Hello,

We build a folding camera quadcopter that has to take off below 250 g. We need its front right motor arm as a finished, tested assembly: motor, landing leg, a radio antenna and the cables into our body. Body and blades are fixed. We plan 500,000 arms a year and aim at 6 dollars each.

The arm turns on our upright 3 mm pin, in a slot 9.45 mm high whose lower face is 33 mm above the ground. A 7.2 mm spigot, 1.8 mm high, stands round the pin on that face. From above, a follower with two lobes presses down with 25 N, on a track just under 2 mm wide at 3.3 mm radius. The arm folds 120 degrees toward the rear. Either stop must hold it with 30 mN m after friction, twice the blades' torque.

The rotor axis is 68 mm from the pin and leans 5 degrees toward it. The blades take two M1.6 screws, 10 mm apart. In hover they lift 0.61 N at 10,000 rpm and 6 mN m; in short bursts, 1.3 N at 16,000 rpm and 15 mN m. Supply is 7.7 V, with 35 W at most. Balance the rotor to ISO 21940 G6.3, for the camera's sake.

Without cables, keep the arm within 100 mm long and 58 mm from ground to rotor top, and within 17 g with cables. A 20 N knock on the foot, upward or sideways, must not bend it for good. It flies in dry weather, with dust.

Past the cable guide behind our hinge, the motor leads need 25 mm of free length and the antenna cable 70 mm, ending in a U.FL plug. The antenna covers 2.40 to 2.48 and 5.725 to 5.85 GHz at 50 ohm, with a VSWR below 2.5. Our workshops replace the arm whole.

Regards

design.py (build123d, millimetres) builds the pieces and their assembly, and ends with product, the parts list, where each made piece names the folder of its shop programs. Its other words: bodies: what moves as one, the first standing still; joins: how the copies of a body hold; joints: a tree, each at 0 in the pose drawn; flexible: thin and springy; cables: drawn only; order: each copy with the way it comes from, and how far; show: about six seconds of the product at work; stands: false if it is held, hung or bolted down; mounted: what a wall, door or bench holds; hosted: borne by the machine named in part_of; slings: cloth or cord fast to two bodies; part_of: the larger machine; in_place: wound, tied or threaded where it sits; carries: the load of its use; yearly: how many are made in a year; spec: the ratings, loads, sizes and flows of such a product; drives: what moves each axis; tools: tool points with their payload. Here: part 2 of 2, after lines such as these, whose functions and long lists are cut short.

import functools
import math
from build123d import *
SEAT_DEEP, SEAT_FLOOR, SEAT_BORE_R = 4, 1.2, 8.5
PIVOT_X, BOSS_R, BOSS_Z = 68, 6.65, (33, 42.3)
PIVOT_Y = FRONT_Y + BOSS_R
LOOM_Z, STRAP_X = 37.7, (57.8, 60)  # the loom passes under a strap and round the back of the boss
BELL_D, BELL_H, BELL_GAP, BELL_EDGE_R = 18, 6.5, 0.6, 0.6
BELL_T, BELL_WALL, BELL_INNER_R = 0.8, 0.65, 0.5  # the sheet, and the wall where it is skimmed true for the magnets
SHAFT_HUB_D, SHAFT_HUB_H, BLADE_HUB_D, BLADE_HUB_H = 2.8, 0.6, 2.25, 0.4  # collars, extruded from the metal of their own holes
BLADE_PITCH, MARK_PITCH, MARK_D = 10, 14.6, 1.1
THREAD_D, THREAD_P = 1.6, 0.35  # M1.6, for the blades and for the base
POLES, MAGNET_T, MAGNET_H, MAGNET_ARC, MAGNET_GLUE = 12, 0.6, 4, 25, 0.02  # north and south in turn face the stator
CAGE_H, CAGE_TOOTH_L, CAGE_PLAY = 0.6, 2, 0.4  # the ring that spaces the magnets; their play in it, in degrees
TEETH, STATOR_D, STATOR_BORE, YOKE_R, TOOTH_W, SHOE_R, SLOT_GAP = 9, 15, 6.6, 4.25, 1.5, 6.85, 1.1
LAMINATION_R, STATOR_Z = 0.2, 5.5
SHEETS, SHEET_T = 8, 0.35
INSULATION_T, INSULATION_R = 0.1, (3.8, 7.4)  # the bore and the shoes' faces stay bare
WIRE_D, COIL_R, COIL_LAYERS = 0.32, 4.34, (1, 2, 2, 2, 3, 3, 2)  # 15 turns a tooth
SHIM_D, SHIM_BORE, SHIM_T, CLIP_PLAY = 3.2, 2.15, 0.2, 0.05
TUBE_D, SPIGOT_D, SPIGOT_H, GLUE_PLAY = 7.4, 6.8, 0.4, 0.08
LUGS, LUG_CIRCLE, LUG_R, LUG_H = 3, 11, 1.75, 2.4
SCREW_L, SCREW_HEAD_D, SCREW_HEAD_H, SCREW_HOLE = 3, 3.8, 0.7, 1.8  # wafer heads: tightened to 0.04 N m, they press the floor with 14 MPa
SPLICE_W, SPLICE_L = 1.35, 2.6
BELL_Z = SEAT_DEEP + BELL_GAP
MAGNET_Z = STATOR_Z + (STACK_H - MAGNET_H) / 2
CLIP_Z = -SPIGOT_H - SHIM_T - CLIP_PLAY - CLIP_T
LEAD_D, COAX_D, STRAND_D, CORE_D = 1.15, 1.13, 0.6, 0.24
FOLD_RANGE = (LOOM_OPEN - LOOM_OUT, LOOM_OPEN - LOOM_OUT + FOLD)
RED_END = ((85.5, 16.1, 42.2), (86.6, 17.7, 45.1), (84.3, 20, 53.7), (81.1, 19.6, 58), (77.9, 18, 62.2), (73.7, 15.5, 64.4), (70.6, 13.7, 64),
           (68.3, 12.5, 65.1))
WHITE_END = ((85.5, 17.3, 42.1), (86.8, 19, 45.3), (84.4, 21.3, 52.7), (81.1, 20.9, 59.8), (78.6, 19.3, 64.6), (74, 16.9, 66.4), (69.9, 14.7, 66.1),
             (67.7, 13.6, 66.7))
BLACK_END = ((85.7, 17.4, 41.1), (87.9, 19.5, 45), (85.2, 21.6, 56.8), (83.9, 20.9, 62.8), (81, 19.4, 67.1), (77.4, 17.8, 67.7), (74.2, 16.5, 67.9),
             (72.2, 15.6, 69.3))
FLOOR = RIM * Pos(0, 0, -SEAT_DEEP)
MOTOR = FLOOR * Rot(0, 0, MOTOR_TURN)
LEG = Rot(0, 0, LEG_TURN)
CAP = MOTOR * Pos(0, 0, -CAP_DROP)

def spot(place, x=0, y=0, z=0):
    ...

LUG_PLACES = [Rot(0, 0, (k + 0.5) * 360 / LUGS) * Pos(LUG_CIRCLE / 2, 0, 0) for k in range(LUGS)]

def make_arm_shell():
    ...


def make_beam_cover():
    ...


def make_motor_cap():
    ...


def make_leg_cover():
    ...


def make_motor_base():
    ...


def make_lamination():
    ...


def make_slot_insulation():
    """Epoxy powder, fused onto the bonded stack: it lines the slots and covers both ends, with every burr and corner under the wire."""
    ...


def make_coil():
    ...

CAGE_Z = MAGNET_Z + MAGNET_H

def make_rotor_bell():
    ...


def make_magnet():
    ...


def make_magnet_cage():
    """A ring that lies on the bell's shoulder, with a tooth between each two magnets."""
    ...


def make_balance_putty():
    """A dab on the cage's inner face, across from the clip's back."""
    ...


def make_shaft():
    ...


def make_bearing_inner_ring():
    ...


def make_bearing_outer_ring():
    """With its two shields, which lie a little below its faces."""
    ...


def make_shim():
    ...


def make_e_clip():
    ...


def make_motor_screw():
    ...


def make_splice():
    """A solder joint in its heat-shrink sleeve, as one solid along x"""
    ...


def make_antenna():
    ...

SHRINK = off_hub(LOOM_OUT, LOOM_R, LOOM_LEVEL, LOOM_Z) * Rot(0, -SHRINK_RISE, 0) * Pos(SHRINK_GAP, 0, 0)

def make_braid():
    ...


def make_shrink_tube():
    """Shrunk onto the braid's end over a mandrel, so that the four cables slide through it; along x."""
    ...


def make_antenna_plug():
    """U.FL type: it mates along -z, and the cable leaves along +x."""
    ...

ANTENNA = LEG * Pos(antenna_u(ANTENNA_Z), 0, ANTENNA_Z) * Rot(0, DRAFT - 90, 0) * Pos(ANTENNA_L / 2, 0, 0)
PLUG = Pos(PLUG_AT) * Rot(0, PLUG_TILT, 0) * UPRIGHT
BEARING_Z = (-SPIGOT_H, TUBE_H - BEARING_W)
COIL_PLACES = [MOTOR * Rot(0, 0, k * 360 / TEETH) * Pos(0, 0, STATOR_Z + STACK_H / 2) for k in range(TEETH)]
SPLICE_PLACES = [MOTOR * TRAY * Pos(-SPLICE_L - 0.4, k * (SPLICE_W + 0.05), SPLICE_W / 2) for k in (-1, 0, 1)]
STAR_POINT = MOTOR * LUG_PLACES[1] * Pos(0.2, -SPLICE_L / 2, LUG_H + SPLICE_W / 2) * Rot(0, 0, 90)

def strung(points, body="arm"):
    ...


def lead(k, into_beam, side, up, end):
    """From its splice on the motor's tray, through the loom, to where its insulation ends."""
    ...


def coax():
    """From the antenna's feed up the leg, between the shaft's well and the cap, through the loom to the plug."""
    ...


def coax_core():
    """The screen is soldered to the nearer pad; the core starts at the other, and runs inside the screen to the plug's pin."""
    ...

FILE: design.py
def winding_links():
    """Each phase runs from its splice through every third coil to the star point; a coil starts at the yoke and ends at the shoe."""
    under_stator = lambda tooth, r, drop: spot(MOTOR * Rot(0, 0, tooth * 360 / TEETH), r, 0, STATOR_Z - INSULATION_T - drop)
    start = lambda tooth: under_stator(tooth, COIL_R + WIRE_D / 2, WIRE_D)
    end = lambda tooth: under_stator(tooth, COIL_R + (len(COIL_LAYERS) - 0.5) * WIRE_D, 1.8 * WIRE_D)
    links = []
    for k, (first, step) in enumerate(((-1, 3), (0, 3), (1, -3))):
        teeth = [first, first + step, first + 2 * step]
        links.append([spot(SPLICE_PLACES[k], 0.4, 0, SPLICE_W / 2 - 0.1), start(first)])
        for tooth in teeth[:2]:
            radii = (COIL_R + 1.2, COIL_R, *[COIL_R - WIRE_D] * 3)
            crossing = [under_stator(tooth + step * (n + 1) / 6, r, 1.15 + k * WIRE_D / 2) for n, r in enumerate(radii)]
            links.append([end(tooth), *crossing, start(tooth + step)])
        links.append([end(teeth[2]), spot(STAR_POINT, SPLICE_L / 2, 0, SPLICE_W / 2 - 0.1)])
    return links


if __name__ == "__main__":
    lamination, coil, magnet, screw, splice = make_lamination(), make_coil(), make_magnet(), make_motor_screw(), make_splice()
    outer_ring, inner_ring = make_bearing_outer_ring(), make_bearing_inner_ring()
    assembly = Compound(children=[
        Location() * make_arm_shell(),  # Arm shell-1
        Location() * make_beam_cover(),  # Beam cover-1
        CAP * make_motor_cap(),  # Motor cap-1
        LEG * make_leg_cover(),  # Leg cover-1
        MOTOR * make_motor_base(),  # Motor base-1
        *[MOTOR * Pos(0, 0, STATOR_Z + k * SHEET_T) * lamination for k in range(SHEETS)],  # Lamination
        MOTOR * Pos(0, 0, STATOR_Z) * make_slot_insulation(),  # Slot insulation-1
        *[place * coil for place in COIL_PLACES],  # Coil
        *[place * splice for place in (*SPLICE_PLACES, STAR_POINT)],  # Splice
        *[MOTOR * Pos(0, 0, z) * outer_ring for z in BEARING_Z],  # Bearing outer ring
        *[MOTOR * Pos(0, 0, z) * inner_ring for z in BEARING_Z],  # Bearing inner ring
        FLOOR * Pos(0, 0, BELL_Z) * make_rotor_bell(),  # Rotor bell-1
        *[FLOOR * Rot(0, 0, k * 360 / POLES) * Pos(0, 0, MAGNET_Z) * magnet for k in range(POLES)],  # Magnet
        FLOOR * Pos(0, 0, CAGE_Z) * make_magnet_cage(),  # Magnet cage-1
        FLOOR * Pos(0, 0, CAGE_Z + CAGE_H / 2) * make_balance_putty(),  # Balance putty-1
        FLOOR * make_shaft(),  # Shaft-1
        FLOOR * Pos(0, 0, -SPIGOT_H - SHIM_T) * make_shim(),  # Shim-1
        FLOOR * Pos(0, 0, CLIP_Z) * make_e_clip(),  # E-clip-1
        *[MOTOR * place * Pos(0, 0, -SEAT_FLOOR) * Rot(180, 0, 0) * screw for place in LUG_PLACES],  # Motor screw
        ANTENNA * make_antenna(),  # Antenna-1
        Location() * make_braid(),  # Braid-1
        SHRINK * make_shrink_tube(),  # Shrink tube-1
        PLUG * make_antenna_plug(),  # Antenna plug-1
    ])


def copies(name, count):
    return [f"{name}-{k + 1}" for k in range(count)]


def way(place, x=0, y=0, z=0):
    return tuple(spot(place, x, y, z) - place.position)


UP, DOWN = way(FLOOR, z=1), way(FLOOR, z=-1)
PLASTIC = {"material": "PC-ABS", "finish": "#c6c7c1 plastic"}
BEARING = {"bought": "ball bearing MR52ZZ 2 x 5 x 2.5, P5, shielded", "material": "bearing steel 100Cr6", "finish": "steel"}
LAMINATIONS, COILS, MAGNETS = copies("Lamination", SHEETS), copies("Coil", TEETH), copies("Magnet", POLES)
SPLICES, SCREWS = copies("Splice", len(SPLICE_PLACES) + 1), copies("Motor screw", LUGS)
ROTOR = ["Rotor bell-1", "Shaft-1", *MAGNETS, "Magnet cage-1", "Balance putty-1", *copies("Bearing inner ring", 2), "Shim-1", "E-clip-1"]
STATOR = ["Motor base-1", *LAMINATIONS, "Slot insulation-1", *COILS, *SPLICES, *copies("Bearing outer ring", 2)]
ARM = ["Arm shell-1", "Beam cover-1", "Motor cap-1", "Leg cover-1", *STATOR, *SCREWS, "Antenna-1"]


def tapped(x, y, z0, z1, male=False):
    return {"male": male, "d": THREAD_D, "pitch": THREAD_P, "from": [x, y, z0], "to": [x, y, z1]}


product = {
    "name": "Folding front motor arm of a 249 g quadcopter",
    "yearly": 500000,
    "part_of": "quadcopter",
    "stands": False,
    # The shrink tube is glued into the aircraft as the cables' guide, and the plug snaps onto its board; the arm itself hangs on the pivot pin
    "mounted": ["Shrink tube-1", "Antenna plug-1"],
    "pieces": {
        "Arm shell": {"folder": "arm_shell", **PLASTIC},
        "Beam cover": {"folder": "beam_cover", **PLASTIC},
        "Motor cap": {"folder": "motor_cap", **PLASTIC},
        "Leg cover": {"folder": "leg_cover", **PLASTIC},
        "Motor base": {"folder": "motor_base", "material": "aluminium A380", "finish": "aluminium",
                       "threads": [tapped(p.position.X, p.position.Y, 0, LUG_H) for p in LUG_PLACES]},
        "Lamination": {"folder": "lamination", "material": "electrical steel M270-35A", "finish": "blackened steel"},
        "Rotor bell": {"folder": "rotor_bell", "material": "steel DC01", "finish": "nickel",
                       "threads": [tapped(x * BLADE_PITCH / 2, 0, BELL_H, BELL_H - BELL_T - BLADE_HUB_H) for x in (-1, 1)]},
        "Magnet cage": {"folder": "magnet_cage", "material": "PA6", "finish": "black plastic"},
        "Shaft": {"folder": "shaft", "material": "stainless steel 420", "finish": "stainless steel"},
        "Shim": {"folder": "shim", "material": "brass C260", "finish": "brass"},
        "Antenna": {"folder": "antenna", "material": "FR4", "finish": "black"},
        "Slot insulation": {"bought": "epoxy resin insulating powder, class F, fused on 0.1 thick", "material": "epoxy resin", "finish": "#35523c plastic", "grams": 0.04},
        "Balance putty": {"bought": "two-part epoxy resin balancing compound", "material": "epoxy resin", "finish": "#3d5f8f plastic", "grams": 0.001},
        "Coil": {"bought": "enamelled copper wire 0.3 mm, class 180, 15 turns", "material": "copper", "finish": "copper", "grams": 0.11},
        "Magnet": {"bought": "neodymium arc magnet N48SH, R8.35 x 0.6 x 4, 25 deg, nickel plated",
                   "material": "neodymium", "finish": "nickel", "grams": 0.063},
        "Bearing outer ring": {**BEARING, "grams": 0.14},  # with the balls and shields
        "Bearing inner ring": {**BEARING, "grams": 0.05},
        "E-clip": {"bought": "DIN6799 1.5"},
        "Motor screw": {"bought": "wafer-head screw M1.6 x 3, head 3.8, cross recess, with a threadlocker patch that is safe on plastics",
                        "material": "steel", "finish": "blackened steel", "threads": [tapped(0, 0, 0, -SCREW_L, male=True)]},
        "Splice": {"bought": "heat-shrink tube 1.6 / 0.8, over a soldered joint", "material": "polyolefin", "finish": "black plastic", "grams": 0.01},
        "Braid": {"bought": "braided polyester sleeving 3 mm", "material": "fabric", "finish": "black fabric", "grams": 0.08},
        "Shrink tube": {"bought": "heat-shrink tube 4.8 / 2.4", "material": "polyolefin", "finish": "black rubber", "flexible": True, "grams": 0.03},
        "Antenna plug": {"bought": "U.FL coaxial plug, right angle, 50 ohm, for 1.13 cable",
                         "material": "phosphor bronze", "finish": "nickel silver", "grams": 0.05},
    },
    "bodies": {"aircraft": ["Shrink tube-1", "Braid-1", "Antenna plug-1"], "arm": ARM, "rotor": ROTOR},
    "joins": [
        ["Beam cover-1", "Arm shell-1", "glue"], ["Leg cover-1", "Arm shell-1", "glue"],
        ["Motor cap-1", "Arm shell-1", "snap"], ["Antenna-1", "Arm shell-1", "glue"],
        *[[sheet, "Motor base-1", "glue"] for sheet in LAMINATIONS],
        *[[a, b, "glue"] for a, b in zip(LAMINATIONS, LAMINATIONS[1:])],
        ["Slot insulation-1", LAMINATIONS[-1], "glue"],
        *[[coil, "Slot insulation-1", "tie"] for coil in COILS],
        *[[splice, "Motor base-1", "glue"] for splice in SPLICES],
        # A light press with retaining compound; the step, the collar and the clip keep both bearings in when the base is hot
        *[[ring, "Motor base-1", "press"] for ring in copies("Bearing outer ring", 2)],
        # Retaining compound, cured with 3 N on the lower inner ring, keeps the bearings preloaded; the shim and the clip back it up
        *[[ring, "Shaft-1", "glue"] for ring in copies("Bearing inner ring", 2)],
        ["Shaft-1", "Rotor bell-1", "press"],
        *[[magnet, "Rotor bell-1", "glue"] for magnet in MAGNETS],
        ["Magnet cage-1", "Rotor bell-1", "glue"], ["Balance putty-1", "Magnet cage-1", "glue"],
        ["E-clip-1", "Shaft-1", "snap"],
        ["Shrink tube-1", "Braid-1", "crimp"],  # shrunk on by heat
    ],
    "joints": [
        # The pivot pin, its spring, the mating cam and both stops are the aircraft's
        {"name": "fold", "type": "hinge", "on": "aircraft", "moves": "arm", "at": [PIVOT_X, PIVOT_Y, LOOM_Z], "axis": [0, 0, -1],
         "range": FOLD_RANGE, "hosted": True},
        {"name": "spin", "type": "hinge", "on": "arm", "moves": "rotor", "at": tuple(spot(FLOOR, z=STATOR_Z)), "axis": UP},
    ],
    # 45 turns a phase in star: 3,000 rpm/V and 3.2 mN m/A; 16,000 rpm under load
    # All nine coils drive, against the twelve magnets in the bell
    "drives": [{"joint": "spin", "by": ["Coil-1", "Rotor bell-1"], "rated": 0.006, "peak": 0.015, "speed": 96000}],
    # The braid winds on and off the hub with the cables, never tighter than LOOM_R; its inner end slides on them, from the tunnel to the last rib
    "slings": [["Braid-1", "aircraft", "arm"]],
    "tools": [{"on": "Rotor bell-1", "at": tuple(spot(FLOOR, z=BELL_Z + BELL_H)), "payload_kg": 0.062}],
    "carries": [{"on": ["Rotor bell-1"], "newtons": 1.3, "way": UP}],
    # Motor: three 26 AWG leads, red, white and black, from the controller's pads to the splices; sensorless, braked electrically
    # Antenna: one 50 ohm coaxial cable from the main board's socket to the dipole's feed pads, with a loading coil in the core's long arm
    # Stop: the aircraft cuts the drive; the arm has no brake, sensor or button
    "cables": [
        {"d": LEAD_D, "finish": "#e0302a rubber", "through": lead(0, [(9.6, 0.6, 39.2), (14, 1.2, 38.7)], -1, 1, RED_END)},
        {"d": LEAD_D, "finish": "#f0e8d8 rubber", "through": lead(1, [(9.4, 1.8, 39.2), (14, 2.5, 38.8)], 1, 1, WHITE_END)},
        {"d": LEAD_D, "finish": "black rubber", "through": lead(2, [(9.2, 3, 39.1), (14, 3.6, 37.7)], 1, -1, BLACK_END)},
        *[{"d": STRAND_D, "finish": "#5d686c steel", "through": strung(end[-2:], "aircraft")} for end in (RED_END, WHITE_END, BLACK_END)],
        {"d": COAX_D, "finish": "#7c7d7a rubber", "through": coax()},
        {"d": CORE_D, "finish": "tin", "through": coax_core()},
        *[{"d": WIRE_D, "finish": "copper", "through": strung(link)} for link in winding_links()],
    ],
    # The splices are made on the free stator's tails, folded under it, and bedded in glue as it goes onto the base
    # The antenna's cable is soldered on before it goes in; all four are laid in the beam before the braid, and the plug is crimped on last
    "order": [
        {"group": "stator", "steps": [
            {"put": LAMINATIONS[:1]},
            *[{"put": [sheet], "from": UP, "travel": 5} for sheet in LAMINATIONS[1:]],
            {"put": ["Slot insulation-1"], "in_place": "poured"},
            {"put": COILS, "in_place": "wound"},
            *[{"put": [splice], "from": DOWN, "travel": 8} for splice in SPLICES]]},
        {"group": "rotor", "steps": [
            {"put": ["Rotor bell-1"]},
            {"put": ["Magnet cage-1"], "from": DOWN, "travel": 8},
            {"put": MAGNETS, "from": DOWN, "travel": 8},
            {"put": ["Shaft-1"], "from": DOWN, "travel": 10}]},
        {"group": "motor", "steps": [
            {"put": ["Motor base-1"]},
            {"put": ["Bearing outer ring-1", "Bearing inner ring-1"], "from": DOWN, "travel": 6},
            {"put": ["Bearing outer ring-2", "Bearing inner ring-2"], "from": UP, "travel": 6},
            {"put": ["@stator"], "from": UP, "travel": 10},
            {"put": ["@rotor"], "from": UP, "travel": 16},
            {"put": ["Shim-1"], "from": DOWN, "travel": 4},
            {"put": ["E-clip-1"], "from": way(FLOOR, x=-1), "travel": 12},
            {"put": ["Balance putty-1"], "in_place": "poured"}]},  # the running motor is balanced to G6.3, through the bell's openings
        {"put": ["Arm shell-1"]},
        {"put": ["@motor"], "from": UP, "travel": 12},
        {"put": SCREWS, "from": DOWN, "travel": 12},
        {"put": ["Antenna-1"], "from": way(LEG, x=-1, z=-1), "travel": 12},
        {"put": ["Braid-1"], "in_place": "threaded"},
        {"put": ["Shrink tube-1"], "from": way(SHRINK, x=1), "travel": 10},
        {"put": ["Leg cover-1"], "from": way(LEG, x=-1, z=-1), "travel": 12},
        {"put": ["Motor cap-1"], "path": [[0, 0, -11], way(LEG, x=-3, z=-10)]},
        {"put": ["Beam cover-1"], "from": [0, 1, 0], "travel": 10},
        {"put": ["Antenna plug-1"], "from": [0, -1, 0], "travel": 10},
    ],
    "show": [
        {"move": {"fold": FOLD_RANGE[1]}, "seconds": 1},
        {"move": {"fold": FOLD_RANGE[0]}, "seconds": 2},
        {"move": {"spin": 2160}, "seconds": 3, "steady": True},
    ],
    "spec": {"grams": 14, "volts": 7.7, "watts": 35},
}
